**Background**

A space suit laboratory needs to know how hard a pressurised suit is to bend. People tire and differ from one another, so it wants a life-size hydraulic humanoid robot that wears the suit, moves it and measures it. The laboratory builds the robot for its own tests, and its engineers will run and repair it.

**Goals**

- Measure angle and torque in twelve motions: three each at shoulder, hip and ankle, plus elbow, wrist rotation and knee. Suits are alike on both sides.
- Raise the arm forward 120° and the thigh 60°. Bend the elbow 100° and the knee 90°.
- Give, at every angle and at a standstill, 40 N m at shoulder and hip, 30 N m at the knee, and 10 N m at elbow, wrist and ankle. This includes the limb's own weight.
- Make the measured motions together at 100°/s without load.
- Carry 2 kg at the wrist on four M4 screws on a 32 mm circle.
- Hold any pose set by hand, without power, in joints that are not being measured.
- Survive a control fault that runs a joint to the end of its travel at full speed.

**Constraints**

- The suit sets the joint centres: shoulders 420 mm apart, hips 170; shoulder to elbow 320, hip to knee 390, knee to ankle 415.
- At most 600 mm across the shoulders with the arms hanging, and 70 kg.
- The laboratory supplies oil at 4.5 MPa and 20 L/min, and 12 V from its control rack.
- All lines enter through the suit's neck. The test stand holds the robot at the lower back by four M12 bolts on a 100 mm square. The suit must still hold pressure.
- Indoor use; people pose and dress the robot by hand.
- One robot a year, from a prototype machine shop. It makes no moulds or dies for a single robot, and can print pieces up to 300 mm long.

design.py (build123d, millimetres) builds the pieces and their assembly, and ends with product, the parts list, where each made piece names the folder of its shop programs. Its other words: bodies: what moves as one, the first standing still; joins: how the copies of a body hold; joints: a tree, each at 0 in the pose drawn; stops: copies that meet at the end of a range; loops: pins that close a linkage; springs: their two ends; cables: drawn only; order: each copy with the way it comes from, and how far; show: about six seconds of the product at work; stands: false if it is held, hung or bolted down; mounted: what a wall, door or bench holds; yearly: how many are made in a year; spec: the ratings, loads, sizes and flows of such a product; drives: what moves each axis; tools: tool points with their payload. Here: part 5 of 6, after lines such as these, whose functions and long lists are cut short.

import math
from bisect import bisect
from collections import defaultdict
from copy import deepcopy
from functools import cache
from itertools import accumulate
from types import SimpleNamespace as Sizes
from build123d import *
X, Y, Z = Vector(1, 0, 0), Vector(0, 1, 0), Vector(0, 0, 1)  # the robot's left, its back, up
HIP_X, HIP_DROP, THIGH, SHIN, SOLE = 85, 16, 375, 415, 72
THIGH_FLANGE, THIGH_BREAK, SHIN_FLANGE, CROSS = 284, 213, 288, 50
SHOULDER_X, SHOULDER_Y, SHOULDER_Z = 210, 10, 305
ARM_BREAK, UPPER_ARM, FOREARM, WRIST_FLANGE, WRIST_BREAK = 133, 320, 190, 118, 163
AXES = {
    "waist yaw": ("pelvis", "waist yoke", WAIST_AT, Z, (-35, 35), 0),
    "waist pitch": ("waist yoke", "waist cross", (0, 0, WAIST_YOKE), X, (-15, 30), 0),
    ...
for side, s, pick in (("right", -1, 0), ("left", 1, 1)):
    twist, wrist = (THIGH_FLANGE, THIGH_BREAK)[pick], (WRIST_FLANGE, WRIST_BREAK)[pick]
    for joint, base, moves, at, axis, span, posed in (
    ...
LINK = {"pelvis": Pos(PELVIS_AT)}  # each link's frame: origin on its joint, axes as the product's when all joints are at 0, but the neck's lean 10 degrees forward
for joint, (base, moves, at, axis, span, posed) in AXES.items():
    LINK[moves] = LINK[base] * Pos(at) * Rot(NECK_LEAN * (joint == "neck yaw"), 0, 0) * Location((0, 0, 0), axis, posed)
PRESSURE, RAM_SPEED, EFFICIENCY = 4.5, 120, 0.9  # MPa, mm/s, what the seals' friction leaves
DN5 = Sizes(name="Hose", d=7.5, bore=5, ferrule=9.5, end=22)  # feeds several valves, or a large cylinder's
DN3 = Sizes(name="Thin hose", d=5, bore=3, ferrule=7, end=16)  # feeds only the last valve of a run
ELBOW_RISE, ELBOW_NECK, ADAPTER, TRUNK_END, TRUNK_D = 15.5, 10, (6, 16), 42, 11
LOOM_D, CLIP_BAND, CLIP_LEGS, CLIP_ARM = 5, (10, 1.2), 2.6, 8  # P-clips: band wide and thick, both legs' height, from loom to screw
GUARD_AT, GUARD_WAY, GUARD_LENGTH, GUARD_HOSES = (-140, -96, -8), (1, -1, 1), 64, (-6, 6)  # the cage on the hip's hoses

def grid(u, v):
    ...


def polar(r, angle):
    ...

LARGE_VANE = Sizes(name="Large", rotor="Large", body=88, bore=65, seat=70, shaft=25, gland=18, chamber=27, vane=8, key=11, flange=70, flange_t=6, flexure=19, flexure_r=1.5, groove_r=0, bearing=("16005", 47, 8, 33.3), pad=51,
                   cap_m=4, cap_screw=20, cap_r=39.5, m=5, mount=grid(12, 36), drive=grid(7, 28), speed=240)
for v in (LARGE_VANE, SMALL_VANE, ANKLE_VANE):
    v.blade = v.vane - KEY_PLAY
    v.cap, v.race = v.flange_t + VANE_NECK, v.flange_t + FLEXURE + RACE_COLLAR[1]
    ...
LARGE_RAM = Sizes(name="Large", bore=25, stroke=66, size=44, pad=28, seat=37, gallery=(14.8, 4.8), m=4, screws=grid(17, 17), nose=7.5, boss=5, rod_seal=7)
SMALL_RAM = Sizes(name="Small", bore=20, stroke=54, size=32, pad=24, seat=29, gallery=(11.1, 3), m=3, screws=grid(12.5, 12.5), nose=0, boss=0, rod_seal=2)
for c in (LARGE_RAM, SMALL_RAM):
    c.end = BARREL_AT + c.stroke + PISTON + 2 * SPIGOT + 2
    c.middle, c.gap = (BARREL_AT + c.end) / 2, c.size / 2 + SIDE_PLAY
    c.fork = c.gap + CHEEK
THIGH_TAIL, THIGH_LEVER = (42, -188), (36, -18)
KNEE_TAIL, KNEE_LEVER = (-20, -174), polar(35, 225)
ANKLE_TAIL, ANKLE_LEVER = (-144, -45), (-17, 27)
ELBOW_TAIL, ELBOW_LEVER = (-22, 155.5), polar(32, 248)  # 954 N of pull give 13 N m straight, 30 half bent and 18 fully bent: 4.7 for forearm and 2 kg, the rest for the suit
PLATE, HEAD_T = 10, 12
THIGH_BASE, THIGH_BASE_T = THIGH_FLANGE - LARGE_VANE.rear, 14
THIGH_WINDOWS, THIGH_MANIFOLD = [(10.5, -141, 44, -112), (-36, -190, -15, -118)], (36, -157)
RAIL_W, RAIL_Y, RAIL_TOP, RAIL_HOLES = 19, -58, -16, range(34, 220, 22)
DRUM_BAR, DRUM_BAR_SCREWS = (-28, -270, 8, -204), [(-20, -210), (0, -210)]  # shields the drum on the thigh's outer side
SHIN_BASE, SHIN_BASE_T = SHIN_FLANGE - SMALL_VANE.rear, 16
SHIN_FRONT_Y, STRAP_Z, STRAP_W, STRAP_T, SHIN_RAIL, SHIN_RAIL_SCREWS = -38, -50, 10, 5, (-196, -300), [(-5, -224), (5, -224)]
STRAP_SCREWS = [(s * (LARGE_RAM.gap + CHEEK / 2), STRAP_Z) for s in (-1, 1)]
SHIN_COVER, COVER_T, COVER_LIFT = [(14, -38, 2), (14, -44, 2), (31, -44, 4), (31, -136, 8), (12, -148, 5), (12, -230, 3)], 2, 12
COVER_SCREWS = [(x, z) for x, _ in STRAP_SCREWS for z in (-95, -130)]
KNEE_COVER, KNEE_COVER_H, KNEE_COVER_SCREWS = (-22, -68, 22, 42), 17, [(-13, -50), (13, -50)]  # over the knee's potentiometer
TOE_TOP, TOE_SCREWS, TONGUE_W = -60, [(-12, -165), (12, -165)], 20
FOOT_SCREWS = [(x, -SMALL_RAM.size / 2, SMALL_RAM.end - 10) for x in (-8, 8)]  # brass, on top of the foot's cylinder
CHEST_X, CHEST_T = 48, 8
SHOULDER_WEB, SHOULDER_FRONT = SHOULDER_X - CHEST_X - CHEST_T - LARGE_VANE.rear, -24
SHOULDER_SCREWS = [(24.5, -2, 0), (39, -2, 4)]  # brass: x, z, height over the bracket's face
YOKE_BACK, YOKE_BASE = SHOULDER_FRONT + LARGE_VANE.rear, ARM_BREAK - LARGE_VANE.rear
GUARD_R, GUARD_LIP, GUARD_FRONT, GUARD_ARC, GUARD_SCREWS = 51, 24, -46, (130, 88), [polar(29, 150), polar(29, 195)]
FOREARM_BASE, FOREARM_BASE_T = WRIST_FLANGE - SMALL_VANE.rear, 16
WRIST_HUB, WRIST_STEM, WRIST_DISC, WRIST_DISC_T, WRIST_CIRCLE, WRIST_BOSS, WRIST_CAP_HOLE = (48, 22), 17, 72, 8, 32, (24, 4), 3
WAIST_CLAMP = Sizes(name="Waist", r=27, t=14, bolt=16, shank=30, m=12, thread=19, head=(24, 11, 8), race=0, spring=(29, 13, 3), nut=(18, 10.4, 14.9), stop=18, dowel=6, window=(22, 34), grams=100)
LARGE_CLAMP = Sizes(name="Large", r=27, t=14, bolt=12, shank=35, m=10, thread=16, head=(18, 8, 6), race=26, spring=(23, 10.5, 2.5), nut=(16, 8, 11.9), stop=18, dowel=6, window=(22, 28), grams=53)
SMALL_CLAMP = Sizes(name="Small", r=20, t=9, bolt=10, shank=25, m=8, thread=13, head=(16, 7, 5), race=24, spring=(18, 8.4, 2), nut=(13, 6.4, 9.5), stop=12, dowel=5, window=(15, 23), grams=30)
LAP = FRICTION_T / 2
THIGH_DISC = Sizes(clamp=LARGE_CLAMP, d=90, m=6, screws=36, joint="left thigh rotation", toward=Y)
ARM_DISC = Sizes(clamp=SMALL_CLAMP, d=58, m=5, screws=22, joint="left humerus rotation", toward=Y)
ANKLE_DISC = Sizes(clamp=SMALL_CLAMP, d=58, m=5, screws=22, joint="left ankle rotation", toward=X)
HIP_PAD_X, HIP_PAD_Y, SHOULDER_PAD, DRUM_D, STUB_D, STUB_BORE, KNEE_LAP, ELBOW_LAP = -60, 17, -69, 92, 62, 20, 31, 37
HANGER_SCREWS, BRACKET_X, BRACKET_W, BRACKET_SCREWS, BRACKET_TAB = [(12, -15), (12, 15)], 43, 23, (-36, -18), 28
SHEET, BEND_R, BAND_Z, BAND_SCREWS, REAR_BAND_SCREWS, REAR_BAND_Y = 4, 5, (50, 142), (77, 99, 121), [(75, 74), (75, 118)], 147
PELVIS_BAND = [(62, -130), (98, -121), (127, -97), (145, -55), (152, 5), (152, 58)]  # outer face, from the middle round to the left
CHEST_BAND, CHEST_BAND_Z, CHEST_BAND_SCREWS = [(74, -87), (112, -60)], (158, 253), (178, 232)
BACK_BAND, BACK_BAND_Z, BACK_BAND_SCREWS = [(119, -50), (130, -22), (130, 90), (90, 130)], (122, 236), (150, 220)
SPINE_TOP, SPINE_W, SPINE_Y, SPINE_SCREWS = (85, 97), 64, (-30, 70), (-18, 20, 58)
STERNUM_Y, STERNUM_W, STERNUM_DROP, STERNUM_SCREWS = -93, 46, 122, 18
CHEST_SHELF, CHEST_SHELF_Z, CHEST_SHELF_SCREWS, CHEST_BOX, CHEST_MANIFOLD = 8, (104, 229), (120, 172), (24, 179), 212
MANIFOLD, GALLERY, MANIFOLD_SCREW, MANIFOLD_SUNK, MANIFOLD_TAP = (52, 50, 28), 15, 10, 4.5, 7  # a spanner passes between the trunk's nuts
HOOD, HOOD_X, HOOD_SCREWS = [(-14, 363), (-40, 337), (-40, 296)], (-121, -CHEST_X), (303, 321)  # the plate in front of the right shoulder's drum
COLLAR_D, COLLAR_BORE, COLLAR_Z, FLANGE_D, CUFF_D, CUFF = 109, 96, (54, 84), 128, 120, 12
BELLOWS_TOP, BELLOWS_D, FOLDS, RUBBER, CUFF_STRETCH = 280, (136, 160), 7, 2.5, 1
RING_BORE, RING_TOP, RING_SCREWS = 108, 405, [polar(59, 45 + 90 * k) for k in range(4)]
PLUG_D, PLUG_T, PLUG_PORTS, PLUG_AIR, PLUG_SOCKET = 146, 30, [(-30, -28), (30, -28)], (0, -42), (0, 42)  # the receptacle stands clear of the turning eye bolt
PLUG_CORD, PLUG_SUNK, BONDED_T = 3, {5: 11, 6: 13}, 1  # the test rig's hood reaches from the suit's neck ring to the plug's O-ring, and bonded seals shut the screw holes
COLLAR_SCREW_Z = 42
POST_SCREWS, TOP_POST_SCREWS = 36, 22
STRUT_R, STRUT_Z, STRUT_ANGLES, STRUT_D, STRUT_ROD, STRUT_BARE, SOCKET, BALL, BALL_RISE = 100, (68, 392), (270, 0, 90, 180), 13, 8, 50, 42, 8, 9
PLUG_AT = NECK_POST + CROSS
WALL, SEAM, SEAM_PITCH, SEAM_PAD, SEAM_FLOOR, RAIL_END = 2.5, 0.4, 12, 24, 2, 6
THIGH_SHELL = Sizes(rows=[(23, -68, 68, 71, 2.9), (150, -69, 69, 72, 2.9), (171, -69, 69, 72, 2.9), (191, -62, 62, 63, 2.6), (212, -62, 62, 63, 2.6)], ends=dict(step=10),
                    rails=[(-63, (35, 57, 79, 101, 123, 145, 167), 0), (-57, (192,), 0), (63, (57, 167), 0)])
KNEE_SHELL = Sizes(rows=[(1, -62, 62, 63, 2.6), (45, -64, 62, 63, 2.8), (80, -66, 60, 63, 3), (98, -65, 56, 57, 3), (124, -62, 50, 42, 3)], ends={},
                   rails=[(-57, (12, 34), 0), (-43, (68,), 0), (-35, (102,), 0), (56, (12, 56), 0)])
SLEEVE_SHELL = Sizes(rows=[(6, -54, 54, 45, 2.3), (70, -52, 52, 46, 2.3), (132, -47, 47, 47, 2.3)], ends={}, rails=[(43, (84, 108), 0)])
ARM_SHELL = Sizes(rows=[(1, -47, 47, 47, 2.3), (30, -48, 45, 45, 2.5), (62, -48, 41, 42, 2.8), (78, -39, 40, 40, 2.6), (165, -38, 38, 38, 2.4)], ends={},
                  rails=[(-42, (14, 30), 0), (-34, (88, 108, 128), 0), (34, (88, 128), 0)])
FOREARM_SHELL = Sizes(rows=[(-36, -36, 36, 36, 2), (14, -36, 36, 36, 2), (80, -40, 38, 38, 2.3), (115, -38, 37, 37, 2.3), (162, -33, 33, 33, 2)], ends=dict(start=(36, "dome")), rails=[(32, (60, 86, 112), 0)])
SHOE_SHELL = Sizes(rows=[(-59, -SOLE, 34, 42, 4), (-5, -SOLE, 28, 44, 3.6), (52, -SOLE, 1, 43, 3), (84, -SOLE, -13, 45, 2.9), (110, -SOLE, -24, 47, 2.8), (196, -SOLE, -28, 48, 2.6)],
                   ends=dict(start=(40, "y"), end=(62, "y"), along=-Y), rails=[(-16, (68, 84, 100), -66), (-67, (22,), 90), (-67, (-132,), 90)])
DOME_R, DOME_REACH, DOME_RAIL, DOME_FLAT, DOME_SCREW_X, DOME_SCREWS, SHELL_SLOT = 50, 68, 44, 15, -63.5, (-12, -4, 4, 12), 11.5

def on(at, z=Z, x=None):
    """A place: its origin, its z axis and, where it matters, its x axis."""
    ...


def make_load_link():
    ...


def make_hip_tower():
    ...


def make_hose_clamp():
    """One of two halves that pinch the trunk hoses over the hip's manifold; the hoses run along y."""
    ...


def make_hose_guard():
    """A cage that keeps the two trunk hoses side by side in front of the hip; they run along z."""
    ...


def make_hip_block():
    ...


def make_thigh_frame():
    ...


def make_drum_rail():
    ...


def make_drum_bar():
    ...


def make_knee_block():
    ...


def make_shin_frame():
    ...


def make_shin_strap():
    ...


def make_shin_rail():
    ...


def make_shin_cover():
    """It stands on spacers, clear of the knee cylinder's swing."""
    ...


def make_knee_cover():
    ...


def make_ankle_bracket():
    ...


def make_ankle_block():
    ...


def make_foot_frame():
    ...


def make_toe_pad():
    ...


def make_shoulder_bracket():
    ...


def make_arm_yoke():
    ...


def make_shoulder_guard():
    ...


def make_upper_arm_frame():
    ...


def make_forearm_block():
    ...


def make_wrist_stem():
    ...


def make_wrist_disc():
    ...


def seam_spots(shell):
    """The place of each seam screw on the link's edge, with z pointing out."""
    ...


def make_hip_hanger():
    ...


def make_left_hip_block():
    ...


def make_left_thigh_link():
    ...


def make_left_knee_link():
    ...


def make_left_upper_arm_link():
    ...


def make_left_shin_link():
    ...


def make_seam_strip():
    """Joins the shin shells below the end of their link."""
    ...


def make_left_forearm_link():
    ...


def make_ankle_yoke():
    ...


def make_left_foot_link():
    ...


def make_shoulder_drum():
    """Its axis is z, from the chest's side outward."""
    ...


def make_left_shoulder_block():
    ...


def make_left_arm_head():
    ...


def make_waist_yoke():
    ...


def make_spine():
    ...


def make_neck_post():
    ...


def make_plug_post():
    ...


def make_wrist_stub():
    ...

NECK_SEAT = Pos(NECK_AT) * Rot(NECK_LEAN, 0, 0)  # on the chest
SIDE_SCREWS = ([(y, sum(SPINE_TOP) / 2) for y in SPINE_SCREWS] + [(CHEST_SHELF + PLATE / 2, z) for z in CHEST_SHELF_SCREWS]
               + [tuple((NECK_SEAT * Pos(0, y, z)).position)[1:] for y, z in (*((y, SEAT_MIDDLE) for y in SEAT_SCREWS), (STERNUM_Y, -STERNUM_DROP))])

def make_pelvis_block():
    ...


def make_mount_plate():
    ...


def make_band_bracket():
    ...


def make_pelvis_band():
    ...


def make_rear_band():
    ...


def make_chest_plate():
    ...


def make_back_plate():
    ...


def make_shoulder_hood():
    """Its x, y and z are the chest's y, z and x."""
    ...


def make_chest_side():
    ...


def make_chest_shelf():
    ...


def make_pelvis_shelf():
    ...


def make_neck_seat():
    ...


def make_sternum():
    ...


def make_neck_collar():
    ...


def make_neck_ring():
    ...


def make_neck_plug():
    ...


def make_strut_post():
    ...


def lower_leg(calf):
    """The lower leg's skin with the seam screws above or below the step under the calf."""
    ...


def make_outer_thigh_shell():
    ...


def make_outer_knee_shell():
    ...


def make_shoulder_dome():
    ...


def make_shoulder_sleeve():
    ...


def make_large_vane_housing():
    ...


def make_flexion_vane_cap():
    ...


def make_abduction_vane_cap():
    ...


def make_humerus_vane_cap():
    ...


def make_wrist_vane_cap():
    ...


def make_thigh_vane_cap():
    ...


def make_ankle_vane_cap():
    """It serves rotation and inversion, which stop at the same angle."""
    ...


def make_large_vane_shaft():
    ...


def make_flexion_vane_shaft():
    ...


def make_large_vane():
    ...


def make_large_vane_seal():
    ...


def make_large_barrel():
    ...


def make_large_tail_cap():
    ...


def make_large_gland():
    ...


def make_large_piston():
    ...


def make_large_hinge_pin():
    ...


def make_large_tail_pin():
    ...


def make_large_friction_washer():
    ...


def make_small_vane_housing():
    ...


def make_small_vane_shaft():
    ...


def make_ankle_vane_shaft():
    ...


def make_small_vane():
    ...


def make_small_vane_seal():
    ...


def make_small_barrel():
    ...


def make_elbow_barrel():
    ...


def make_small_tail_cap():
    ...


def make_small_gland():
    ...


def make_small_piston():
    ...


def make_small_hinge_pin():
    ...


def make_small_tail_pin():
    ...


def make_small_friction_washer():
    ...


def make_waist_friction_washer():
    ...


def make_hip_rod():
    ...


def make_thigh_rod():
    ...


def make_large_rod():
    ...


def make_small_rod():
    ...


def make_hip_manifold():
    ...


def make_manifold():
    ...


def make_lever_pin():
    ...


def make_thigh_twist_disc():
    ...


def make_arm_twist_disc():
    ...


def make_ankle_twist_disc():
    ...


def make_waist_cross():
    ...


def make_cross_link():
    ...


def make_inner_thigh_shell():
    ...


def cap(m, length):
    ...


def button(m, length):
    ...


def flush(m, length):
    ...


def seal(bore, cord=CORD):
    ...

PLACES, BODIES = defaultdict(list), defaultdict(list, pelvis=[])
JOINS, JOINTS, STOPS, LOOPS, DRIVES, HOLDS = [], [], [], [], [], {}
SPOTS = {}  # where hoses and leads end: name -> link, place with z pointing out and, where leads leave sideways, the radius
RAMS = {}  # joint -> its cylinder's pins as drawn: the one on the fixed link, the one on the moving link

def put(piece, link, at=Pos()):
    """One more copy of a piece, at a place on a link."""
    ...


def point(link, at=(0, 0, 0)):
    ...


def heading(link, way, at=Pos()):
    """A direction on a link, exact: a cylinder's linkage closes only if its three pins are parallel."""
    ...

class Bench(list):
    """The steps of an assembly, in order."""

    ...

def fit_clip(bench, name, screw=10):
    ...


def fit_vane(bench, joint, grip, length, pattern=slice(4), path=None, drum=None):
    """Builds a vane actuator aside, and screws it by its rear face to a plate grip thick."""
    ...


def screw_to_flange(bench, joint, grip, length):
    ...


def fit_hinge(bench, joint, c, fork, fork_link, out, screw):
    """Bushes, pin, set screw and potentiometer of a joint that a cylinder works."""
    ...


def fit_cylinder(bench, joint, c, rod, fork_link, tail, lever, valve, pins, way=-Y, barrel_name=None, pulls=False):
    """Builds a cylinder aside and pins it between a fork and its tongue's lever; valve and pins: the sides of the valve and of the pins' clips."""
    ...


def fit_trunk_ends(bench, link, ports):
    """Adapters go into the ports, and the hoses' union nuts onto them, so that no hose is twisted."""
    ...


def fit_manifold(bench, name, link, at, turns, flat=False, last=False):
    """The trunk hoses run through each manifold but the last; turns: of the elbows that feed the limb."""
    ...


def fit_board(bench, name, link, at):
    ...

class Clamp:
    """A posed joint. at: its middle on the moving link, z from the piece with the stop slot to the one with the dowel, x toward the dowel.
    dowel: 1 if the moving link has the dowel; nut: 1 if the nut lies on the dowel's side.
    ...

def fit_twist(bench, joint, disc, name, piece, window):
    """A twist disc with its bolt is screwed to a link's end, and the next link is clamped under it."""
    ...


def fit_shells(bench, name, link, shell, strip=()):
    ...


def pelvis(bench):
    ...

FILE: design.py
def right_leg():
    thigh, shin, leg = Bench(), Bench(), Bench()
    thigh_frame = thigh.fit("Thigh frame", "right thigh")
    fit_vane(thigh, "right thigh rotation", THIGH_BASE_T, 25)
    thigh.fit("Hip block", "right hip")
    fit_hinge(thigh, "right hip abduction", LARGE_RAM, thigh_frame, "right thigh", Y, -Z)
    fit_cylinder(thigh, "right hip abduction", LARGE_RAM, "Thigh", "right thigh", (THIGH_TAIL[0], 0, THIGH_TAIL[1]), (THIGH_LEVER[0], 0, THIGH_LEVER[1]), -X, Y)
    fit_manifold(thigh, "thigh manifold", "right thigh", on((THIGH_MANIFOLD[0], -LARGE_RAM.fork, THIGH_MANIFOLD[1]), -Y), (40, 55, -70, -70), last=True)
    fit_clip(thigh, "thigh clip")
    thigh.fit("Drum rail", "right thigh", way=-Y)
    thigh.each(button(3, 10), "right thigh", [on((x, RAIL_Y - STRAP_T, -z), -Y) for x in (-SEAM_PITCH / 2, SEAM_PITCH / 2) for z in RAIL_HOLES[-2:]])
    thigh.fit("Drum bar", "right thigh", way=-X)
    thigh.each(cap(4, 16), "right thigh", [on((4 - PLATE - LARGE_VANE.body / 2, y, z), -X) for y, z in DRUM_BAR_SCREWS])
    thigh.fit("Knee block", "right lower thigh", way=-Z)
    screw_to_flange(thigh, "right thigh rotation", HEAD_T, 20)
    shin_frame = shin.fit("Shin frame", "right shin")
    fit_vane(shin, "right ankle rotation", SHIN_BASE_T, 25)
    shin.fit("Ankle bracket", "right ankle", way=-Z)
    screw_to_flange(shin, "right ankle rotation", PLATE, 16)
    fit_vane(shin, "right ankle inversion", PLATE, 20, path=[Z * -15, X * -90])
    shin.fit("Ankle block", "right ankle cross", way=-Y)
    screw_to_flange(shin, "right ankle inversion", PLATE, 16)
    foot_frame = shin.fit("Foot frame", "right foot", way=-Z)
    fit_hinge(shin, "right ankle flexion", SMALL_RAM, foot_frame, "right foot", X, Y)
    fit_cylinder(shin, "right ankle flexion", SMALL_RAM, "Small", "right foot", (0, *ANKLE_TAIL), (0, *ANKLE_LEVER), -Z, X, Vector(0, 10, -7).normalized())
    shin.each("Brass screw M3x5", "right ankle flexion barrel", [on(at, -Y) for at in FOOT_SCREWS])
    shin.fit("Toe pad", "right foot", way=-Z, travel=10)
    shin.each(cap(5, 16), "right foot", [on((x, y, 5.5 - SOLE), -Z) for x, y in TOE_SCREWS])
    tower = leg.fit("Hip tower", "pelvis", Pos(-HIP_X, 0, 0))
    leg.group("right thigh", thigh, "pelvis", -Z)
    fit_hinge(leg, "right hip flexion", LARGE_RAM, tower, "pelvis", -X, Z)
    leg.group("right shin", shin, "right shin", -Z)
    fit_hinge(leg, "right knee", LARGE_RAM, shin_frame, "right shin", -X, Y)
    fit_cylinder(leg, "right knee", LARGE_RAM, "Large", "right shin", (0, *KNEE_TAIL), (0, *KNEE_LEVER), Y, X)
    for piece in ("Shin strap", "Shin rail"):
        leg.fit(piece, "right shin", way=-Y)
    leg.each("Cover spacer", "right shin", posts := [on((x, SHIN_FRONT_Y - STRAP_T, z), -Y) for x, z in STRAP_SCREWS + SHIN_RAIL_SCREWS], 20)
    leg.each("Long cover spacer", "right shin", long_posts := [on((x, SHIN_FRONT_Y - STRAP_T, z), -Y) for x, z in COVER_SCREWS], 20)
    leg.fit("Shin cover", "right shin", way=-Y)
    leg.each(cap(3, 25), "right shin", [at * Pos(0, 0, COVER_LIFT + COVER_T) for at in posts + long_posts])
    leg.fit("Knee cover", "right shin", way=-X)
    leg.each(cap(3, 20), "right shin", [on((3.5 - KNEE_COVER_H - LARGE_RAM.fork, y, z), -X) for y, z in KNEE_COVER_SCREWS])
    fit_clip(leg, "shin clip")
    return leg


def left_leg():
    leg = Bench()
    hanger = leg.fit("Hip hanger", "pelvis")
    block = Clamp("left hip flexion", LARGE_CLAMP, on((HIP_PAD_X, 0, 0), X, -Y), nut=-1).hang(leg, "Left hip block", hanger)
    Clamp("left hip abduction", LARGE_CLAMP, on((0, HIP_PAD_Y, 0), Y, Z), 0, -1).take(leg, "Left thigh link", block)
    knee = fit_twist(leg, "left thigh rotation", THIGH_DISC, "Thigh", "Left knee link", X)
    Clamp("left knee", SMALL_CLAMP, on((0, 0, 0), X, Z), 0).take(leg, "Left shin link", knee)
    yoke = fit_twist(leg, "left ankle rotation", ANKLE_DISC, "Ankle", "Ankle yoke", Y)
    cross = Clamp("left ankle inversion", SMALL_CLAMP, on((0, 0, 0), Y, Z), 0).take(leg, "Cross link", yoke, Pos(0, 0, -CROSS))
    Clamp("left ankle flexion", SMALL_CLAMP, on((0, 0, 0), X, Z), 0).take(leg, "Left foot link", cross)
    fit_shells(leg, "thigh shell", "left thigh", THIGH_SHELL)
    fit_shells(leg, "calf shell", "left shin", lower_leg(calf=True))
    fit_shells(leg, "shin shell", "left shin", lower_leg(calf=False), strip=True)
    fit_shells(leg, "knee shell", "left lower thigh", KNEE_SHELL)
    fit_shells(leg, "shoe", "left foot", SHOE_SHELL)
    return leg


def chest(bench):
    link, side = "chest", CHEST_X + CHEST_T / 2
    yoke = Clamp("waist yaw", WAIST_CLAMP, on((0, 0, 0), Z, Y)).hang(bench, "Waist yoke", "Pelvis block-1", X)
    cross = Clamp("waist pitch", WAIST_CLAMP, on((0, 0, 0), X, Z), nut=-1).hang(bench, "Waist cross", yoke)
    Clamp("waist roll", WAIST_CLAMP, on((0, 0, 0), Y, Z)).hang(bench, "Spine", cross)
    right, left, shelf, seat = (Bench() for _ in range(4))
    right.fit("Chest side", link, Pos(-side, 0, 0))
    fit_vane(right, "right shoulder flexion", CHEST_T, 20)
    left.fit("Chest side", link, Pos(side, 0, 0))
    drum = left.fit("Shoulder drum", link, on((CHEST_X + CHEST_T, SHOULDER_Y, SHOULDER_Z), X))
    left.each(cap(5, 20), link, [on((CHEST_X, SHOULDER_Y + y, SHOULDER_Z + z), -X) for y, z in LARGE_VANE.mount])
    Clamp("left shoulder flexion", SMALL_CLAMP, on((SHOULDER_PAD, 0, 0), X, Z)).hang(left, "Left shoulder block", drum, Y)
    shelf.fit("Chest shelf", link)
    for name, s in (("shoulder board", -1), ("arm board", 1)):
        fit_board(shelf, name, link, on((s * CHEST_BOX[0], CHEST_SHELF, CHEST_BOX[1]), -Y))
    fit_manifold(shelf, "chest manifold", link, on((0, CHEST_SHELF + PLATE, CHEST_MANIFOLD), Y, -X), (80, 80, -55, -35))
    SPOTS.update({f"over spine {line}": (link, on((x, SPINE_Y[1] - 4, SPINE_TOP[1] + 9), (0, 7, -1))) for line, x in zip("TP", (-GALLERY, GALLERY))})
    seat.fit("Neck seat", link, NECK_SEAT)
    seat.fit("Sternum", link, NECK_SEAT, -Z)
    seat.each(cap(4, 16), link, [NECK_SEAT * Pos(x, STERNUM_Y, -LAP - 6) for x in (-STERNUM_SCREWS, STERNUM_SCREWS)])
    bench.group("right chest side", right, link, -X)
    bench.group("chest shelf", shelf, link, X)
    bench.group("neck seat", seat, link, X)
    bench.each(cap(5, 20), link, [on((-CHEST_X - CHEST_T, y, z), -X) for y, z in SIDE_SCREWS])
    bench.group("left chest side", left, link, X)
    bench.each(cap(5, 20), link, [on((CHEST_X + CHEST_T, y, z), X) for y, z in SIDE_SCREWS])


def right_arm(bench):
    bench.fit("Shoulder bracket", "right shoulder", way=-X)
    screw_to_flange(bench, "right shoulder flexion", PLATE, 16)
    bench.each("Brass screw M3x5", "right shoulder", [on((x, SHOULDER_FRONT - PLATE - high, z), -Y) for x, z, high in SHOULDER_SCREWS])
    fit_vane(bench, "right shoulder abduction", PLATE, 20)
    arm, forearm = Bench(), Bench()
    forearm.fit("Forearm block", "right forearm")
    fit_vane(forearm, "right wrist rotation", FOREARM_BASE_T, 25, slice(4, 8))
    forearm.fit("Wrist stem", "right wrist", way=-Z)
    screw_to_flange(forearm, "right wrist rotation", WRIST_HUB[1] - 12.5, 16)
    forearm.fit("Wrist disc", "right wrist", Pos(0, 0, WRIST_FLANGE - FOREARM), -Z)
    forearm.each(flush(5, 16), "right wrist", [on((0, 0, WRIST_FLANGE - FOREARM - WRIST_BOSS[1]), -Z)])
    arm.fit("Arm yoke", "right arm head")
    fit_vane(arm, "right humerus rotation", PLATE, 20, drum="Humerus")
    frame = arm.fit("Upper arm frame", "right upper arm", way=-Z)
    screw_to_flange(arm, "right humerus rotation", HEAD_T, 20)
    arm.group("right forearm", forearm, "right upper arm", -Z)
    fit_hinge(arm, "right elbow", SMALL_RAM, frame, "right upper arm", -X, Y)
    fit_cylinder(arm, "right elbow", SMALL_RAM, "Small", "right upper arm", (0, *ELBOW_TAIL), (0, *ELBOW_LEVER), Y, X, barrel_name="Elbow", pulls=True)
    bench.group("right arm", arm, "right arm head", Y, 110)
    screw_to_flange(bench, "right shoulder abduction", PLATE, 16)
    bench.fit("Shoulder guard", "right arm head", way=Vector(-1, 0, 0.2).normalized())
    bench.each(button(3, 8), "right arm head", [on((x, YOKE_BACK + PLATE + WALL, z), Y) for x, z in GUARD_SCREWS])


def left_arm(bench):
    Clamp("left shoulder abduction", SMALL_CLAMP, on((0, 0, 0), Y, -X), 0).take(bench, "Left arm head", "Left shoulder block-1")
    bench.fit("Shoulder dome", "left shoulder", way=X, travel=100)
    for s in (-1, 1):
        bench.each(button(3, 8), "left shoulder", [on((DOME_SCREW_X, s * (DOME_RAIL + SEAM_FLOOR), z), Y * s) for z in DOME_SCREWS])
    bench.fit("Shoulder sleeve", "left arm head", way=-Z, travel=130)
    bench.each(button(3, 8), "left arm head", [at * Pos(0, 0, SEAM_FLOOR) for at in seam_spots(SLEEVE_SHELL)])
    upper = fit_twist(bench, "left humerus rotation", ARM_DISC, "Arm", "Left upper arm link", X)
    Clamp("left elbow", SMALL_CLAMP, on((0, 0, 0), X, Z), 0, -1).take(bench, "Left forearm link", upper)
    fit_twist(bench, "left wrist rotation", ARM_DISC, "Arm", "Wrist stub", None)
    fit_shells(bench, "forearm shell", "left forearm", FOREARM_SHELL)
    fit_shells(bench, "arm shell", "left upper arm", ARM_SHELL)


def neck(bench):
    low, top, down = "neck collar", "neck plug", Pos(0, 0, -PLUG_AT)
    base, plug, yaw = Bench(), Bench(), Clamp("neck yaw", LARGE_CLAMP, on((0, 0, 0), Z, Y), nut=-1, bonded=True)
    yaw.washer(base, collar := base.fit("Neck collar", low))
    JOINS.append([yaw.bolt(base), collar, "glue"])  # bonded, as the bellows hides its head from a key
    post = base.fit("Neck post", low, travel=100)
    base.each(cap(6, 20), low, [on((0, y, LAP + 6.5), -Z) for y in (-POST_SCREWS, POST_SCREWS)])
    for out in (Vector(polar(1, angle)) for angle in STRUT_ANGLES):
        base.each(cap(6, 8), low, [on(out * (COLLAR_D / 2 - 1) + Z * COLLAR_SCREW_Z, out, Z)])
    bench.group("neck base", base, low, Z, 50)
    yaw.tighten(bench, "Neck seat-1")
    cross = Clamp("neck pitch", SMALL_CLAMP, on((0, 0, 0), X, Z)).hang(bench, "Cross link", post)
    Clamp("neck roll", SMALL_CLAMP, on((0, 0, 0), Y, Z)).hang(bench, "Plug post", cross)
    bellows = bench.fit("Bellows", low, travel=340)
    lid = down * Pos(0, 0, RING_TOP + PLUG_T)

    def sealed_screws(bench, m, spots):
        bench.each(f"Bonded seal M{m}", top, seats := [lid * Pos(x, y, -PLUG_SUNK[m]) for x, y in spots], 20)
        bench.each(cap(m, 30), top, [at * Pos(0, 0, BONDED_T) for at in seats], 45)

    plug.fit("Neck plug", top, down)
    plug.fit(seal(PLUG_D - 5, PLUG_CORD), top, lid * Pos(0, 0, -PLUG_T / 2))
    fit_trunk_ends(plug, top, ports := [down * on((x, y, RING_TOP), -Z) for x, y in PLUG_PORTS])  # in the open, before the ring is slid up the hoses
    neck_ring = plug.fit("Neck ring", top, down, -Z)
    sealed_screws(plug, 5, RING_SCREWS)
    plug.fit("Signal receptacle", top, lid * Pos(*PLUG_SOCKET))
    SPOTS.update({f"neck {line}": (top, at * Pos(0, 0, TRUNK_END)) for line, at in zip("TP", ports)})
    SPOTS.update({f"receptacle {k}": (top, down * on((*PLUG_SOCKET, RING_TOP), -Z) * Pos(at)) for k, at in enumerate(grid(4, 4), 1)})
    bench.group("neck plug", plug, top, Z, 140)
    JOINS.append([bellows, collar, "press"])  # its cuffs are stretched over the spigots of collar and ring
    ties = [put("Cuff tie", low, Pos(0, 0, COLLAR_Z[1] + CUFF / 2)), put("Cuff tie", top, down * Pos(0, 0, BELLOWS_TOP - CUFF / 2))]
    bench.append({"put": ties, "in_place": "tied"})
    JOINS.extend([tie, piece, "tie"] for tie, piece in zip(ties, (bellows, neck_ring)))  # the upper one binds its cuff to the ring, and moves with that
    sealed_screws(bench, 6, [(x, 0) for x in (-TOP_POST_SCREWS, TOP_POST_SCREWS)])
    bench.each("Supply coupling", top, [lid * Pos(x, y) for x, y in PLUG_PORTS], 15)
    bench.fit("Air coupling", top, lid * Pos(*PLUG_AIR), travel=15)
    bench.fit("Eye bolt", top, lid)
    for k, angle in enumerate(STRUT_ANGLES, 1):
        out, tube, rod, strut = Vector(polar(1, angle)), f"strut {k} tube", f"strut {k} rod", Bench()
        for link, z in ((low, STRUT_Z[0]), (top, STRUT_Z[1] - PLUG_AT)):
            bench.fit("Strut post", link, on(out * (FLANGE_D / 2 - 1) + Z * z, out, Z), travel=15)
            bench.fit("Ball stud", link, on(out * (STRUT_R - BALL_RISE) + Z * z, out, Z), travel=15)
        LINK[tube] = LINK[rod] = LINK[low] * on(out * STRUT_R + Z * STRUT_Z[0], Z, out)
        upper = Z * (STRUT_Z[1] - STRUT_Z[0])
        strut.bring([put("Strut tube", tube), put("Strut rod", rod)], tube, Z, 0)
        strut.fit("Ball socket", rod, way=-Z, travel=15)
        strut.fit("Ball socket", tube, on(upper, -Z), -Z, 15)
        bench.group(f"strut {k}", strut, tube, X, 20)
        JOINTS.extend([{"name": f"strut {k} ball", "type": "ball", "on": top, "moves": tube, "at": point(tube, upper), "axis": heading(tube, Z), "range": [-14, 14]},
                       {"name": f"strut {k} stroke", "type": "slide", "on": tube, "moves": rod, "at": point(rod), "axis": heading(tube, Z), "range": [-45, 45]}])
        LOOPS.append({"type": "ball", "between": [rod, low], "at": point(rod), "axis": heading(tube, Z)})


def plates(bench):
    bench.fit("Hose guard", "pelvis", guard := on(GUARD_AT, GUARD_WAY, Vector(GUARD_WAY).cross(Z)), X)  # it is threaded on the two hoses before their ends are crimped, and rides with them, not with the pelvis
    SPOTS.update({f"guard {line} {end}": ("pelvis", guard * Pos(x, 0, s * GUARD_LENGTH / 2)) for line, x in zip("TP", GUARD_HOSES) for end, s in (("in", -1), ("out", 1))})
    for s, at in ((1, Pos()), (-1, Pos(0, 0, sum(BAND_Z)) * Rot(0, 180, 0))):
        bench.fit("Rear band", "pelvis", at, Y)
        bench.each(flush(4, 10), "pelvis", [on((s * x, REAR_BAND_Y, z), Y) for x, z in REAR_BAND_SCREWS])
    bench.fit("Shoulder hood", "chest", on((0, 0, 0), X), -X)
    bench.each(button(3, 10), "chest", [on((-CHEST_X - CHEST_T / 2, HOOD[-1][0], z), -Y) for z in HOOD_SCREWS])
    for piece, link, way, screw, spots in (
        ("Pelvis band", "pelvis", -Y, flush(4, 10), [(s * BRACKET_X, PELVIS_BAND[0][1], z) for s in (-1, 1) for z in BAND_SCREWS]),
        ("Chest plate", "chest", -Y, flush(3, 10), [(s * (CHEST_X + CHEST_T / 2), CHEST_BAND[0][1], z) for s in (-1, 1) for z in CHEST_BAND_SCREWS]),
        ("Back plate", "chest", Y, flush(3, 10), [(s * (CHEST_X + CHEST_T / 2), BACK_BAND[-1][1], z) for s in (-1, 1) for z in BACK_BAND_SCREWS]),
    ):
        bench.fit(piece, link, way=way, travel=200)
        bench.each(screw, link, [on(at, way) for at in spots])


ORDER = Bench()
for stage in (pelvis, chest, right_arm, left_arm, neck, plates):
    stage(ORDER)
JOINTS[:0] = [{"name": joint, "type": "hinge", "on": fixed, "moves": moving, "at": point(moving), "axis": heading(moving, axis), "range": [end - posed for end in span], **({"holds_by": HOLDS[joint]} if joint in HOLDS else {})}
              for joint, (fixed, moving, _, axis, span, posed) in AXES.items()]


# ================================================================ hoses and leads
TRUNK, HOSE, THIN_HOSE, LEAD = (TRUNK_D, "#e0401c rubber"), (DN5.d, "#d8c9a6 plastic"), (DN3.d, "#d8c9a6 plastic"), (2, "black rubber")
LOOM, CREAM_LOOM, PINK_LOOM = (LOOM_D, "black rubber"), (LOOM_D, "#e2d8bf plastic"), (LOOM_D, "#c98a96 plastic")


def cable(kind, *stations):
    """Each station is a named spot, a spot with the angle at which the lead leaves its side, or a link with points on it."""
    stops = []
    for name, *more in ([s] if isinstance(s, str) else s for s in stations):
        if name in SPOTS:
            link, at, *radius = SPOTS[name]
            at = at * Rot(0, 0, more[0]) * on((radius[0], 0, 0), X) if more else at
            stops.append([link, point(link, at.position), heading(link, Z, at)])
        else:
            stops += [[name, point(name, at), None] for at in more]
    stops[-1][2] = [-v for v in stops[-1][2]]
    for before, stop, after in zip(stops, stops[1:], stops[2:]):
        a, b = Vector(stop[1]) - Vector(before[1]), Vector(after[1]) - Vector(stop[1])
        stop[2] = stop[2] or [round(v, 4) for v in (a / a.length**2 + b / b.length**2).normalized()]
    return {"d": kind[0], "finish": kind[1], "through": stops}


# Supplies come in at the neck plug; pump, rack and stop button stand apart
#   oil   ISO VG 15 at 4.5 MPa, 20 L/min, from the pump with its relief valve and cooler: couplings, red DN6 trunk hoses (pressure P, return T), three manifolds,
#         then DN5 hoses from valve to valve, and DN3 to the last of a run. With all five axes below the hip at full speed (11 L/min), the knee loses 0.7 MPa in them and the foot 1.
#         As for any servo-hydraulic drive, forces are rated at a standstill and speeds without load: at full speed a large cylinder's valve takes 1.8 MPa
#   air   for the suit, by a coupling of its own
#   12 V  0.6 A, from the rack, fused there at 1 A: receptacle, one black 18-core cable to the trunk socket of each of the four boards (0.15 A each, contacts 3 A)
#   5 V   0.07 A on each board, from its regulator: feeds its potentiometers (5 k) and strain gauge bridges (350 ohm)
# A 22-core loom runs from each board's limb socket along the limb, with a branch for each valve and its joint's two sensors. Each channel has
# a current driver for the valve (+-10 mA), a filter for the angle and a bridge amplifier for the load:
#   shoulder board: shoulder flexion, shoulder abduction, humerus rotation     arm board: elbow, wrist rotation
#   hip board: hip flexion, hip abduction, thigh rotation                      shin board: knee, ankle rotation, ankle inversion, ankle flexion
# The rack's command is +-10 V against its own COMMON core, so that 0 V, a shorted core or an open one centres the valve; it reads each board's 5 V on the EXCITATION core.
# Its inputs are differential: loads are read against the LOAD ZERO core and angles against the GROUND SENSE core, which carry no current. A large vane gives 18 mV a N m, the wrist's 84, the ankle's 52.
# There are no brakes or fans. The stop button cuts the 12 V, which centres every valve, and opens the pump's dump valve.
# P-clips keep the leg's looms out of the right arm's way. Between their ends and clips, hoses and looms hang free, each longer than its joints' ranges ask,
# and draw on their loops as the joints move; their points are listed with the nearest link
CABLES = [
    cable(TRUNK, "neck P", ("neck plug", (42, 17, 73)), ("neck collar", (35, -30, 161), (39, 10, 8)), "chest manifold P in"),
    cable(TRUNK, "neck T", ("neck plug", (-36, 16, 80)), ("neck collar", (-48, -23, 199), (-37, -16, 105)), ("chest", (-37, 59, 372)), "chest manifold T in"),
    cable(TRUNK, "chest manifold T out", ("chest", (-15, 41, 120)), "over spine T", ("chest", (0, 117, 9)), ("waist yoke", (38, 37, 37)), ("pelvis", (33, -48, 136), (-9, -70, 260), (-104, -33, 321)), "clamp T in", "clamp T out", "pelvis manifold T in"),
    cable(TRUNK, "chest manifold P out", ("chest", (15, 41, 120)), "over spine P", ("chest", (17, 119, 16)), ("pelvis", (47, 102, 150), (36, -29, 141), (-14, -58, 248), (-102, -14, 304)), "clamp P in", "clamp P out", "pelvis manifold P in"),
    cable(TRUNK, "pelvis manifold T out", ("pelvis", (-145, 9, -4), (-160, -5, -27), (-168, -36, -39)), "guard T in", "guard T out", ("pelvis", (-60, -126, 21)), ("right thigh", (67, -87, -18)), "thigh manifold T in"),
    cable(TRUNK, "pelvis manifold P out", ("pelvis", (-168, 13, -26), (-174, -45, -50)), "guard P in", "guard P out", ("pelvis", (-92, -138, 20), (-57, -134, 5), (-40, -107, -22)), ("right thigh", (32, -57, -50)), "thigh manifold P in"),
    cable(HOSE, "chest manifold T1", ("chest", (-12, 72, 280), (-18, 112, 299), (-44, 130, 293), (-70, 118, 279)), "right shoulder flexion Ta"),
    cable(THIN_HOSE, "right shoulder flexion Tb", ("chest", (-104, 58, 381)), ("right shoulder", (58, 20, 78)), "right shoulder abduction Tb"),
    cable(HOSE, "chest manifold T2", ("chest", (-83, 72, 187), (-125, 83, 244)), ("right shoulder", (60, 49, 19), (22, 38, 65)), ("right arm head", (-33, 56, 58), (-32, 82, 2), (25, 89, -12), (80, 51, -37)), "right humerus rotation Tb"),
    cable(HOSE, "right humerus rotation Ta", ("right arm head", (86, -7, -140)), ("right upper arm", (49, 47, -25), (-9, 63, -28)), "right elbow Tb"),
    cable(THIN_HOSE, "right elbow Ta", ("right upper arm", (43, 30, -130)), ("right forearm", (49, 2, 3), (24, 25, -31), (-30, 51, -19), (-65, 40, -47)), "right wrist rotation Tb"),
    cable(HOSE, "pelvis manifold T1", ("pelvis", (-143, -4, 162), (-165, 37, 163), (-158, 85, 156)), ("right hip flexion barrel", (52, 60, 99)), "right hip flexion Tb"),
    cable(HOSE, "thigh manifold T1", ("right thigh", (89, -44, -103), (87, 14, -115)), "right hip abduction Tb"),
    cable(HOSE, "thigh manifold T2", ("right thigh", (66, -51, -233), (78, 6, -277), (72, 66, -298), (48, 83, -282)), "right thigh rotation Ta"),
    cable(HOSE, "right thigh rotation Tb", ("right thigh", (-18, 108, -305), (-6, 98, -385)), "right knee Ta"),
    cable(HOSE, "right knee Tb", ("right shin", (15, 67, -159), (-16, 104, -199), (-30, 91, -256)), "right ankle rotation Tb"),
    cable(HOSE, "right ankle rotation Ta", ("right shin", (10, 96, -229), (-22, 98, -255)), "right ankle inversion Ta"),
    cable(THIN_HOSE, "right ankle inversion Tb", ("right foot", (68, 11, 16)), ("right ankle flexion barrel", (82, 19, 88)), "right ankle flexion Tb"),
    cable(HOSE, "chest manifold P1", ("chest", (-6, 105, 286), (-59, 135, 283)), "right shoulder flexion Pa"),
    cable(THIN_HOSE, "right shoulder flexion Pb", ("chest", (-114, 66, 385)), ("right shoulder", (48, 32, 84)), "right shoulder abduction Pb"),
    cable(HOSE, "chest manifold P2", ("chest", (-48, 76, 163), (-100, 92, 207)), ("right shoulder", (70, 70, -11)), ("right arm head", (28, 52, 59), (-24, 64, 62), (-37, 93, 8), (21, 94, -22), (82, 56, -50)), "right humerus rotation Pb"),

    cable(HOSE, "right humerus rotation Pa", ("right arm head", (82, -4, -154)), ("right upper arm", (46, 58, -30), (-12, 69, -33)), "right elbow Pb"),
    cable(THIN_HOSE, "right elbow Pa", ("right upper arm", (52, 26, -143), (53, 15, -201), (-16, 35, -208)), ("right forearm", (-70, 28, -50)), "right wrist rotation Pb"),
    cable(HOSE, "pelvis manifold P1", ("right hip flexion barrel", (29, 25, 116), (-7, 32, 112), (-26, 50, 131), (-16, 77, 148), (15, 90, 140), (35, 77, 114)), "right hip flexion Pb"),
    cable(HOSE, "thigh manifold P1", ("right thigh", (75, -45, -103), (75, 25, -106)), "right hip abduction Pb"),
    cable(HOSE, "thigh manifold P2", ("right thigh", (48, -52, -240), (73, 3, -287), (71, 64, -311), (48, 82, -295)), "right thigh rotation Pa"),
    cable(HOSE, "right thigh rotation Pb", ("right shin", (-19, 128, -14)), "right knee Pa"),
    cable(HOSE, "right knee Pb", ("right shin", (9, 98, -187), (-33, 109, -259)), "right ankle rotation Pb"),
    cable(HOSE, "right ankle rotation Pa", ("right shin", (25, 78, -238), (13, 88, -235), (-11, 93, -243), (-23, 88, -259)), ("right ankle", (-37, 64, 4)), "right ankle inversion Pa"),
    cable(THIN_HOSE, "right ankle inversion Pb", ("right foot", (53, -6, 11)), ("right ankle flexion barrel", (83, 26, 94)), "right ankle flexion Pb"),
    cable(LOOM, "receptacle 4", ("neck collar", (25, 43, 253), (30, 12, 129), (37, 17, 0)), ("chest", (-6, 54, 295)), "arm board trunk tie", "arm board trunk"),
    cable(LOOM, "receptacle 3", ("neck collar", (-9, 38, 306), (-35, 51, 219), (-33, 21, 123), (-32, -6, 25)), ("chest", (-43, 60, 331), (0, 31, 288)), "shoulder board trunk tie", "shoulder board trunk"),
    cable(LOOM, "receptacle 1", ("neck plug", (4, 17, 125), (18, 47, 66), (10, 19, 2)), ("neck collar", (30, 49, 133), (29, 11, 60)), ("chest", (38, 71, 353), (40, 76, 279), (23, 76, 213), (49, 83, 146), (15, 91, 64), (11, 30, 28), (96, 35, 53)), "hip board trunk tie", "hip board trunk"),
    cable(LOOM, "receptacle 2", ("neck plug", (-14, 26, 40)), ("neck collar", (-29, 19, 78)), ("chest", (-32, 71, 343), (32, 97, 238), (30, 100, 117), (17, 59, 47), (51, 14, 55), (103, 35, 59)), "shin board trunk tie", "shin board trunk"),
    cable(PINK_LOOM, "shoulder board limb", "shoulder board limb tie", ("chest", (-27, -5, 107), (-66, -49, 110), (-115, -60, 127), (-128, -68, 183), (-119, -61, 231), (-101, -22, 251), (-85, 42, 248), (-68, 79, 265)), ("right shoulder flexion valve", 135)),
    cable(LOOM, ("right shoulder flexion valve", 225), ("chest", (-111, 81, 273), (-124, 75, 266)), ("right shoulder", (47, 56, -47), (38, 48, -62), (41, 30, -75), (54, 10, -69), (65, 1, -45)), ("right shoulder abduction valve", 180)),
    cable(LOOM, ("right shoulder abduction valve", 270), ("right arm head", (44, 66, 11), (33, 69, -25), (58, 26, -51)), ("right humerus rotation valve", 90)),
    cable(PINK_LOOM, "arm board limb", "arm board limb tie", ("chest", (22, -6, 107), (2, -42, 101), (-54, -59, 111), (-133, -47, 83), (-145, -40, 143)), ("right arm head", (78, -34, -74), (80, 34, -22), (24, 64, 4), (22, 78, -38), (73, 58, -97)), ("right upper arm", (39, 8, -20)), ("right elbow valve", 90)),
    cable(LOOM, ("right elbow valve", 270), ("right upper arm", (25, 31, -135)), ("right forearm", (46, -7, 15), (29, 0, -17), (21, 52, -35)), ("right wrist rotation valve", 135)),
    cable(CREAM_LOOM, "hip board limb", "hip board limb tie", ("pelvis", (104, 40, 79), (80, -32, 97)), "belly clip 2", ("pelvis", (8, -66, 131), (-32, -87, 153), (-95, -66, 168), (-141, -31, 185)), "tower clip 1", ("right hip flexion barrel", (64, 33, 56)), ("right hip flexion valve", 0)),
    cable(LOOM, ("right hip flexion valve", 270), ("pelvis", (-121, 67, 105), (-127, 33, 6)), ("right thigh", (-60, -22, -55)), ("right hip abduction valve", 270)),
    cable(LOOM, ("right hip abduction valve", 90), ("right thigh", (-29, -10, -176), (-59, 18, -181), (-32, 57, -200)), ("right thigh rotation valve", 90)),
    cable(CREAM_LOOM, "shin board limb", "shin board limb tie", ("pelvis", (135, 83, 70), (116, 38, 83), (85, -45, 100)), "belly clip 1", ("pelvis", (-10, -92, 142), (-101, -66, 165), (-148, -25, 179)), "tower clip 2", ("pelvis", (-162, 75, 194), (-163, 118, 200), (-140, 115, 140), (-110, 75, 105)), "hip clip 1", ("pelvis", (-99, 110, 16), (-60, 131, -65)), ("right thigh", (70, 81, -102)), "thigh clip 1", ("right thigh", (63, 11, -271)), ("right shin", (46, 58, 15)), "shin clip 1", ("right knee barrel", (49, 57, 66), (48, 68, 32), (18, 57, 19)), ("right knee valve", 90)),
    cable(LOOM, ("right knee valve", 135), ("right shin", (-32, 63, -174)), ("right ankle rotation valve", 90)),
    cable(LOOM, ("right ankle rotation valve", 180), ("right shin", (50, 57, -265)), ("right ankle", (46, 52, -4)), ("right ankle inversion valve", 0)),
    cable(LOOM, ("right ankle inversion valve", 225), ("right ankle", (-19, 3, -21), (-8, -13, -66)), ("right foot", (-37, -4, 1), (-17, -33, -43)), ("right ankle flexion valve", 270)),
    cable(LEAD, ("right shoulder flexion load", 45), ("chest", (-116, 52, 338), (-130, 78, 321)), ("right shoulder flexion valve", 270)),
    cable(LEAD, ("right shoulder flexion angle", 0), ("chest", (-44, 55, 305), (-52, 76, 305)), ("right shoulder flexion valve", 90)),
    cable(LEAD, ("right shoulder abduction load", 0), ("right shoulder", (45, 35, -7), (58, 42, -12), (67, 32, -23)), ("right shoulder abduction valve", 225)),
    cable(LEAD, ("right shoulder abduction angle", 0), ("right shoulder", (42, -38, 24), (57, -24, 25)), ("right shoulder abduction valve", 90)),
    cable(LEAD, ("right humerus rotation load", 0), ("right arm head", (43, -8, -124), (67, -5, -134)), ("right humerus rotation valve", 270)),
    cable(LEAD, ("right humerus rotation angle", 0), ("right arm head", (33, -2, -48), (55, -12, -57)), ("right humerus rotation valve", 135)),
    cable(LEAD, "right elbow load", ("right elbow rod", (10, -20, 63)), ("right elbow barrel", (12, 24, 103)), ("right elbow valve", 315)),
    cable(LEAD, ("right elbow angle", 0), ("right upper arm", (-32, 21, -138), (3, 34, -116)), ("right elbow valve", 225)),
    cable(LEAD, ("right wrist rotation load", 0), ("right forearm", (-8, 32, -110), (-6, 54, -116)), ("right wrist rotation valve", 270)),
    cable(LEAD, ("right wrist rotation angle", 90), ("right forearm", (-41, 14, -63), (-33, 46, -66)), ("right wrist rotation valve", 45)),
    cable(LEAD, "right hip flexion load", ("right hip flexion rod", (-7, -28, 178), (-10, -18, 139), (10, -14, 122)), ("right hip flexion barrel", (4, -38, 190), (-13, -21, 180), (-20, 12, 139), (-10, 47, 84)), ("right hip flexion valve", 225)),
    cable(LEAD, ("right hip flexion angle", 30), ("pelvis", (-113, 65, 48)), ("right hip flexion barrel", (8, 43, 137)), ("right hip flexion valve", 315)),
    cable(LEAD, "right hip abduction load", ("right hip abduction rod", (-4, -22, 105), (-13, -4, 85)), ("right hip abduction barrel", (-12, 31, 124), (-13, 49, 93)), ("right hip abduction valve", 225)),
    cable(LEAD, ("right hip abduction angle", 180), ("right thigh", (-25, 35, -49), (-30, 13, -84)), ("right hip abduction valve", 315)),
    cable(LEAD, ("right thigh rotation load", 0), ("right thigh", (-10, 55, -271)), ("right thigh rotation valve", 270)),
    cable(LEAD, ("right thigh rotation angle", 45), ("right thigh", (-25, 17, -180), (-33, 29, -172), (-21, 56, -190), (11, 69, -209)), ("right thigh rotation valve", 135)),
    cable(LEAD, "right knee load", ("right knee rod", (-16, -22, 106), (-19, -4, 90)), ("right knee barrel", (0, 15, 150), (3, 48, 126)), ("right knee valve", 270)),
    cable(LEAD, ("right knee angle", 180), ("right shin", (-41, 1, -65)), ("right knee barrel", (-58, 52, 79), (-46, 79, 58), (-28, 65, 66)), ("right knee valve", 225)),
    cable(LEAD, ("right ankle rotation load", 0), ("right shin", (6, 48, -275)), ("right ankle rotation valve", 270)),
    cable(LEAD, ("right ankle rotation angle", 45), ("right shin", (-19, 15, -194), (-21, 16, -177), (-17, 44, -185), (-25, 57, -217)), ("right ankle rotation valve", 45)),
    cable(LEAD, ("right ankle inversion load", 0), ("right ankle", (0, 18, -45), (-1, 22, -28)), ("right ankle inversion valve", 270)),
    cable(LEAD, ("right ankle inversion angle", 0), ("right ankle", (-11, 84, -44), (-32, 82, -28), (-29, 66, -18)), ("right ankle inversion valve", 135)),
    cable(LEAD, "right ankle flexion load", ("right ankle flexion rod", (3, -23, 63)), ("right ankle flexion barrel", (15, 4, 109), (8, 38, 92)), ("right ankle flexion valve", 315)),
    cable(LEAD, ("right ankle flexion angle", 120), ("right ankle flexion barrel", (9, 49, 86), (-11, 50, 75)), ("right ankle flexion valve", 225)),
]


# ================================================================ at work
def stroke(joint, turn):
    """How far a joint's cylinder travels to turn it."""
    link, axis = AXES[joint][1], AXES[joint][3]
    fixed, moving = (pin - Vector(point(link)) for pin in RAMS[joint])
    return round((moving.rotate(Axis((0, 0, 0), heading(link, axis)), turn) - fixed).length - (moving - fixed).length, 2)


def reach(seconds, *groups):
    """A move to a pose; groups: the angles of trunk, right arm, right leg, left arm and left leg, in the order of AXES."""
    turns = {joint: angle - AXES[joint][5] for joint, angle in zip(AXES, (angle for group in groups for angle in group))}
    return {"move": dict((f"{joint} stroke", stroke(joint, turn)) if joint in RAMS else (joint, turn) for joint, turn in turns.items()), "seconds": seconds}


STANCE = (12, 6, 4, -28, 8, 6)
LEFT_ARM, LEFT_LEG = (35, 20, 20, 45, 40), (-10, 10, 15, 45, 12, -6, -5)
SHOW = [
    reach(1.4, STANCE, (30, 15, 0, 40, 0), (25, 5, 0, 35, 0, 0, 10), LEFT_ARM, LEFT_LEG),
    reach(1.4, STANCE, (110, 20, 25, 95, 55), (50, 8, 12, 85, 18, 12, -28), LEFT_ARM, LEFT_LEG),
    reach(1.4, STANCE, (15, 75, -45, 70, -55), (5, 30, -16, 15, -18, -14, 22), LEFT_ARM, LEFT_LEG),
    reach(1.2, STANCE, (-30, 20, 10, 20, 20), (-15, 6, 5, 55, 5, 5, -15), LEFT_ARM, LEFT_LEG),
    reach(1.4, [joint[5] for joint in AXES.values()]),
]


def flow(line):
    """Oil from a trunk hose through the chest's manifold to a hose of the arm."""
    ends = [SPOTS[f"chest manifold {line}{end}"] for end in (" in", "1")]
    return {"of": "hydraulic oil", "bar": 10 * PRESSURE, "bore": 2, **{key: point(link, (at * Pos(0, 0, -2)).position) for key, (link, at) in zip(("in", "out"), ends)}}


def placed(name, piece):
    return [at * piece for at in PLACES[name]]


if __name__ == "__main__":
    assembly = Compound(children=[
        *placed("Hip tower", make_hip_tower()),  # Hip tower
        *placed("Hip block", make_hip_block()),  # Hip block
        *placed("Thigh frame", make_thigh_frame()),  # Thigh frame
        *placed("Shin frame", make_shin_frame()),  # Shin frame
        *placed("Ankle bracket", make_ankle_bracket()),  # Ankle bracket
        *placed("Ankle block", make_ankle_block()),  # Ankle block
        *placed("Foot frame", make_foot_frame()),  # Foot frame
        *placed("Toe pad", make_toe_pad()),  # Toe pad
        *placed("Shoulder bracket", make_shoulder_bracket()),  # Shoulder bracket
        *placed("Arm yoke", make_arm_yoke()),  # Arm yoke
        *placed("Upper arm frame", make_upper_arm_frame()),  # Upper arm frame
        *placed("Forearm block", make_forearm_block()),  # Forearm block
        *placed("Wrist stem", make_wrist_stem()),  # Wrist stem
        *placed("Wrist disc", make_wrist_disc()),  # Wrist disc
        *placed("Hip manifold", make_hip_manifold()),  # Hip manifold
        *placed("Manifold", make_manifold()),  # Manifold
        *placed("Large barrel", make_large_barrel()),  # Large barrel
        *placed("Flexion vane cap", make_flexion_vane_cap()),  # Flexion vane cap
        *placed("Abduction vane cap", make_abduction_vane_cap()),  # Abduction vane cap
        *placed("Humerus vane cap", make_humerus_vane_cap()),  # Humerus vane cap
        *placed("Wrist vane cap", make_wrist_vane_cap()),  # Wrist vane cap
        *placed("Thigh vane cap", make_thigh_vane_cap()),  # Thigh vane cap
        *placed("Ankle vane cap", make_ankle_vane_cap()),  # Ankle vane cap
        *placed("Inversion vane cap", make_ankle_vane_cap()),  # Inversion vane cap
        *placed("Large tail cap", make_large_tail_cap()),  # Large tail cap
        *placed("Small tail cap", make_small_tail_cap()),  # Small tail cap
        *placed("Knee block", make_knee_block()),  # Knee block
        *placed("Small barrel", make_small_barrel()),  # Small barrel
        *placed("Elbow barrel", make_elbow_barrel()),  # Elbow barrel
        *placed("Large vane housing", make_large_vane_housing()),  # Large vane housing
        *placed("Small vane housing", make_small_vane_housing()),  # Small vane housing
        *placed("Humerus vane housing", make_large_vane_housing()),  # Humerus vane housing
        *placed("Band bracket", make_band_bracket()),  # Band bracket
        *placed("Pelvis shelf", make_pelvis_shelf()),  # Pelvis shelf
        *placed("Chest shelf", make_chest_shelf()),  # Chest shelf
        *placed("Neck seat", make_neck_seat()),  # Neck seat
        *placed("Sternum", make_sternum()),  # Sternum
        *placed("Neck collar", make_neck_collar()),  # Neck collar
        *placed("Neck ring", make_neck_ring()),  # Neck ring
        *placed("Neck plug", make_neck_plug()),  # Neck plug
        *placed("Neck post", make_neck_post()),  # Neck post
        *placed("Plug post", make_plug_post()),  # Plug post
        *placed("Shoulder drum", make_shoulder_drum()),  # Shoulder drum
        *placed("Left shoulder block", make_left_shoulder_block()),  # Left shoulder block
        *placed("Left arm head", make_left_arm_head()),  # Left arm head
        *placed("Left upper arm link", make_left_upper_arm_link()),  # Left upper arm link
        *placed("Left forearm link", make_left_forearm_link()),  # Left forearm link
        *placed("Left thigh link", make_left_thigh_link()),  # Left thigh link
        *placed("Left knee link", make_left_knee_link()),  # Left knee link
        *placed("Left shin link", make_left_shin_link()),  # Left shin link
        *placed("Seam strip", make_seam_strip()),  # Seam strip
        *placed("Ankle yoke", make_ankle_yoke()),  # Ankle yoke
        *placed("Left foot link", make_left_foot_link()),  # Left foot link
        *placed("Pelvis block", make_pelvis_block()),  # Pelvis block
        *placed("Mount plate", make_mount_plate()),  # Mount plate
        *placed("Waist yoke", make_waist_yoke()),  # Waist yoke
        *placed("Waist cross", make_waist_cross()),  # Waist cross
        *placed("Spine", make_spine()),  # Spine
        *placed("Chest side", make_chest_side()),  # Chest side
        *placed("Wrist stub", make_wrist_stub()),  # Wrist stub
        *placed("Pelvis band", make_pelvis_band()),  # Pelvis band
        *placed("Rear band", make_rear_band()),  # Rear band
        *placed("Chest plate", make_chest_plate()),  # Chest plate
        *placed("Back plate", make_back_plate()),  # Back plate
        *placed("Shin strap", make_shin_strap()),  # Shin strap
        *placed("Shin rail", make_shin_rail()),  # Shin rail
        *placed("Shin cover", make_shin_cover()),  # Shin cover
        *placed("Knee cover", make_knee_cover()),  # Knee cover
        *placed("Drum rail", make_drum_rail()),  # Drum rail
        *placed("Drum bar", make_drum_bar()),  # Drum bar
        *placed("Shoulder hood", make_shoulder_hood()),  # Shoulder hood
        *placed("Hose clamp", make_hose_clamp()),  # Hose clamp
        *placed("Hose guard", make_hose_guard()),  # Hose guard
        *placed("Cross link", make_cross_link()),  # Cross link
        *placed("Hip hanger", make_hip_hanger()),  # Hip hanger
        *placed("Left hip block", make_left_hip_block()),  # Left hip block
        *placed("Thigh twist disc", make_thigh_twist_disc()),  # Thigh twist disc
        *placed("Arm twist disc", make_arm_twist_disc()),  # Arm twist disc
        *placed("Ankle twist disc", make_ankle_twist_disc()),  # Ankle twist disc
        *placed("Load link", make_load_link()),  # Load link
        *placed("Large hinge pin", make_large_hinge_pin()),  # Large hinge pin
        *placed("Small hinge pin", make_small_hinge_pin()),  # Small hinge pin
        *placed("Strut post", make_strut_post()),  # Strut post
        *placed("Lever pin", make_lever_pin()),  # Lever pin
        *placed("Flexion vane shaft", make_flexion_vane_shaft()),  # Flexion vane shaft
        *placed("Large vane shaft", make_large_vane_shaft()),  # Large vane shaft
        *placed("Small vane shaft", make_small_vane_shaft()),  # Small vane shaft
        *placed("Ankle vane shaft", make_ankle_vane_shaft()),  # Ankle vane shaft
        *placed("Large tail pin", make_large_tail_pin()),  # Large tail pin
        *placed("Small tail pin", make_small_tail_pin()),  # Small tail pin
        *placed("Large vane", make_large_vane()),  # Large vane
        *placed("Small vane", make_small_vane()),  # Small vane
        *placed("Large gland", make_large_gland()),  # Large gland
        *placed("Small gland", make_small_gland()),  # Small gland
        *placed("Large piston", make_large_piston()),  # Large piston
        *placed("Small piston", make_small_piston()),  # Small piston
        *placed("Hip rod", make_hip_rod()),  # Hip rod
        *placed("Thigh rod", make_thigh_rod()),  # Thigh rod
        *placed("Large rod", make_large_rod()),  # Large rod
        *placed("Small rod", make_small_rod()),  # Small rod
        *placed("Large vane seal", make_large_vane_seal()),  # Large vane seal
        *placed("Small vane seal", make_small_vane_seal()),  # Small vane seal
        *placed("Waist friction washer", make_waist_friction_washer()),  # Waist friction washer
        *placed("Large friction washer", make_large_friction_washer()),  # Large friction washer
        *placed("Small friction washer", make_small_friction_washer()),  # Small friction washer
        *placed("Shoulder guard", make_shoulder_guard()),  # Shoulder guard
        *placed("Shoulder dome", make_shoulder_dome()),  # Shoulder dome
        *placed("Shoulder sleeve", make_shoulder_sleeve()),  # Shoulder sleeve
        *placed("Outer thigh shell", make_outer_thigh_shell()),  # Outer thigh shell
        *placed("Inner thigh shell", make_inner_thigh_shell()),  # Inner thigh shell
        *placed("Outer knee shell", make_outer_knee_shell()),  # Outer knee shell
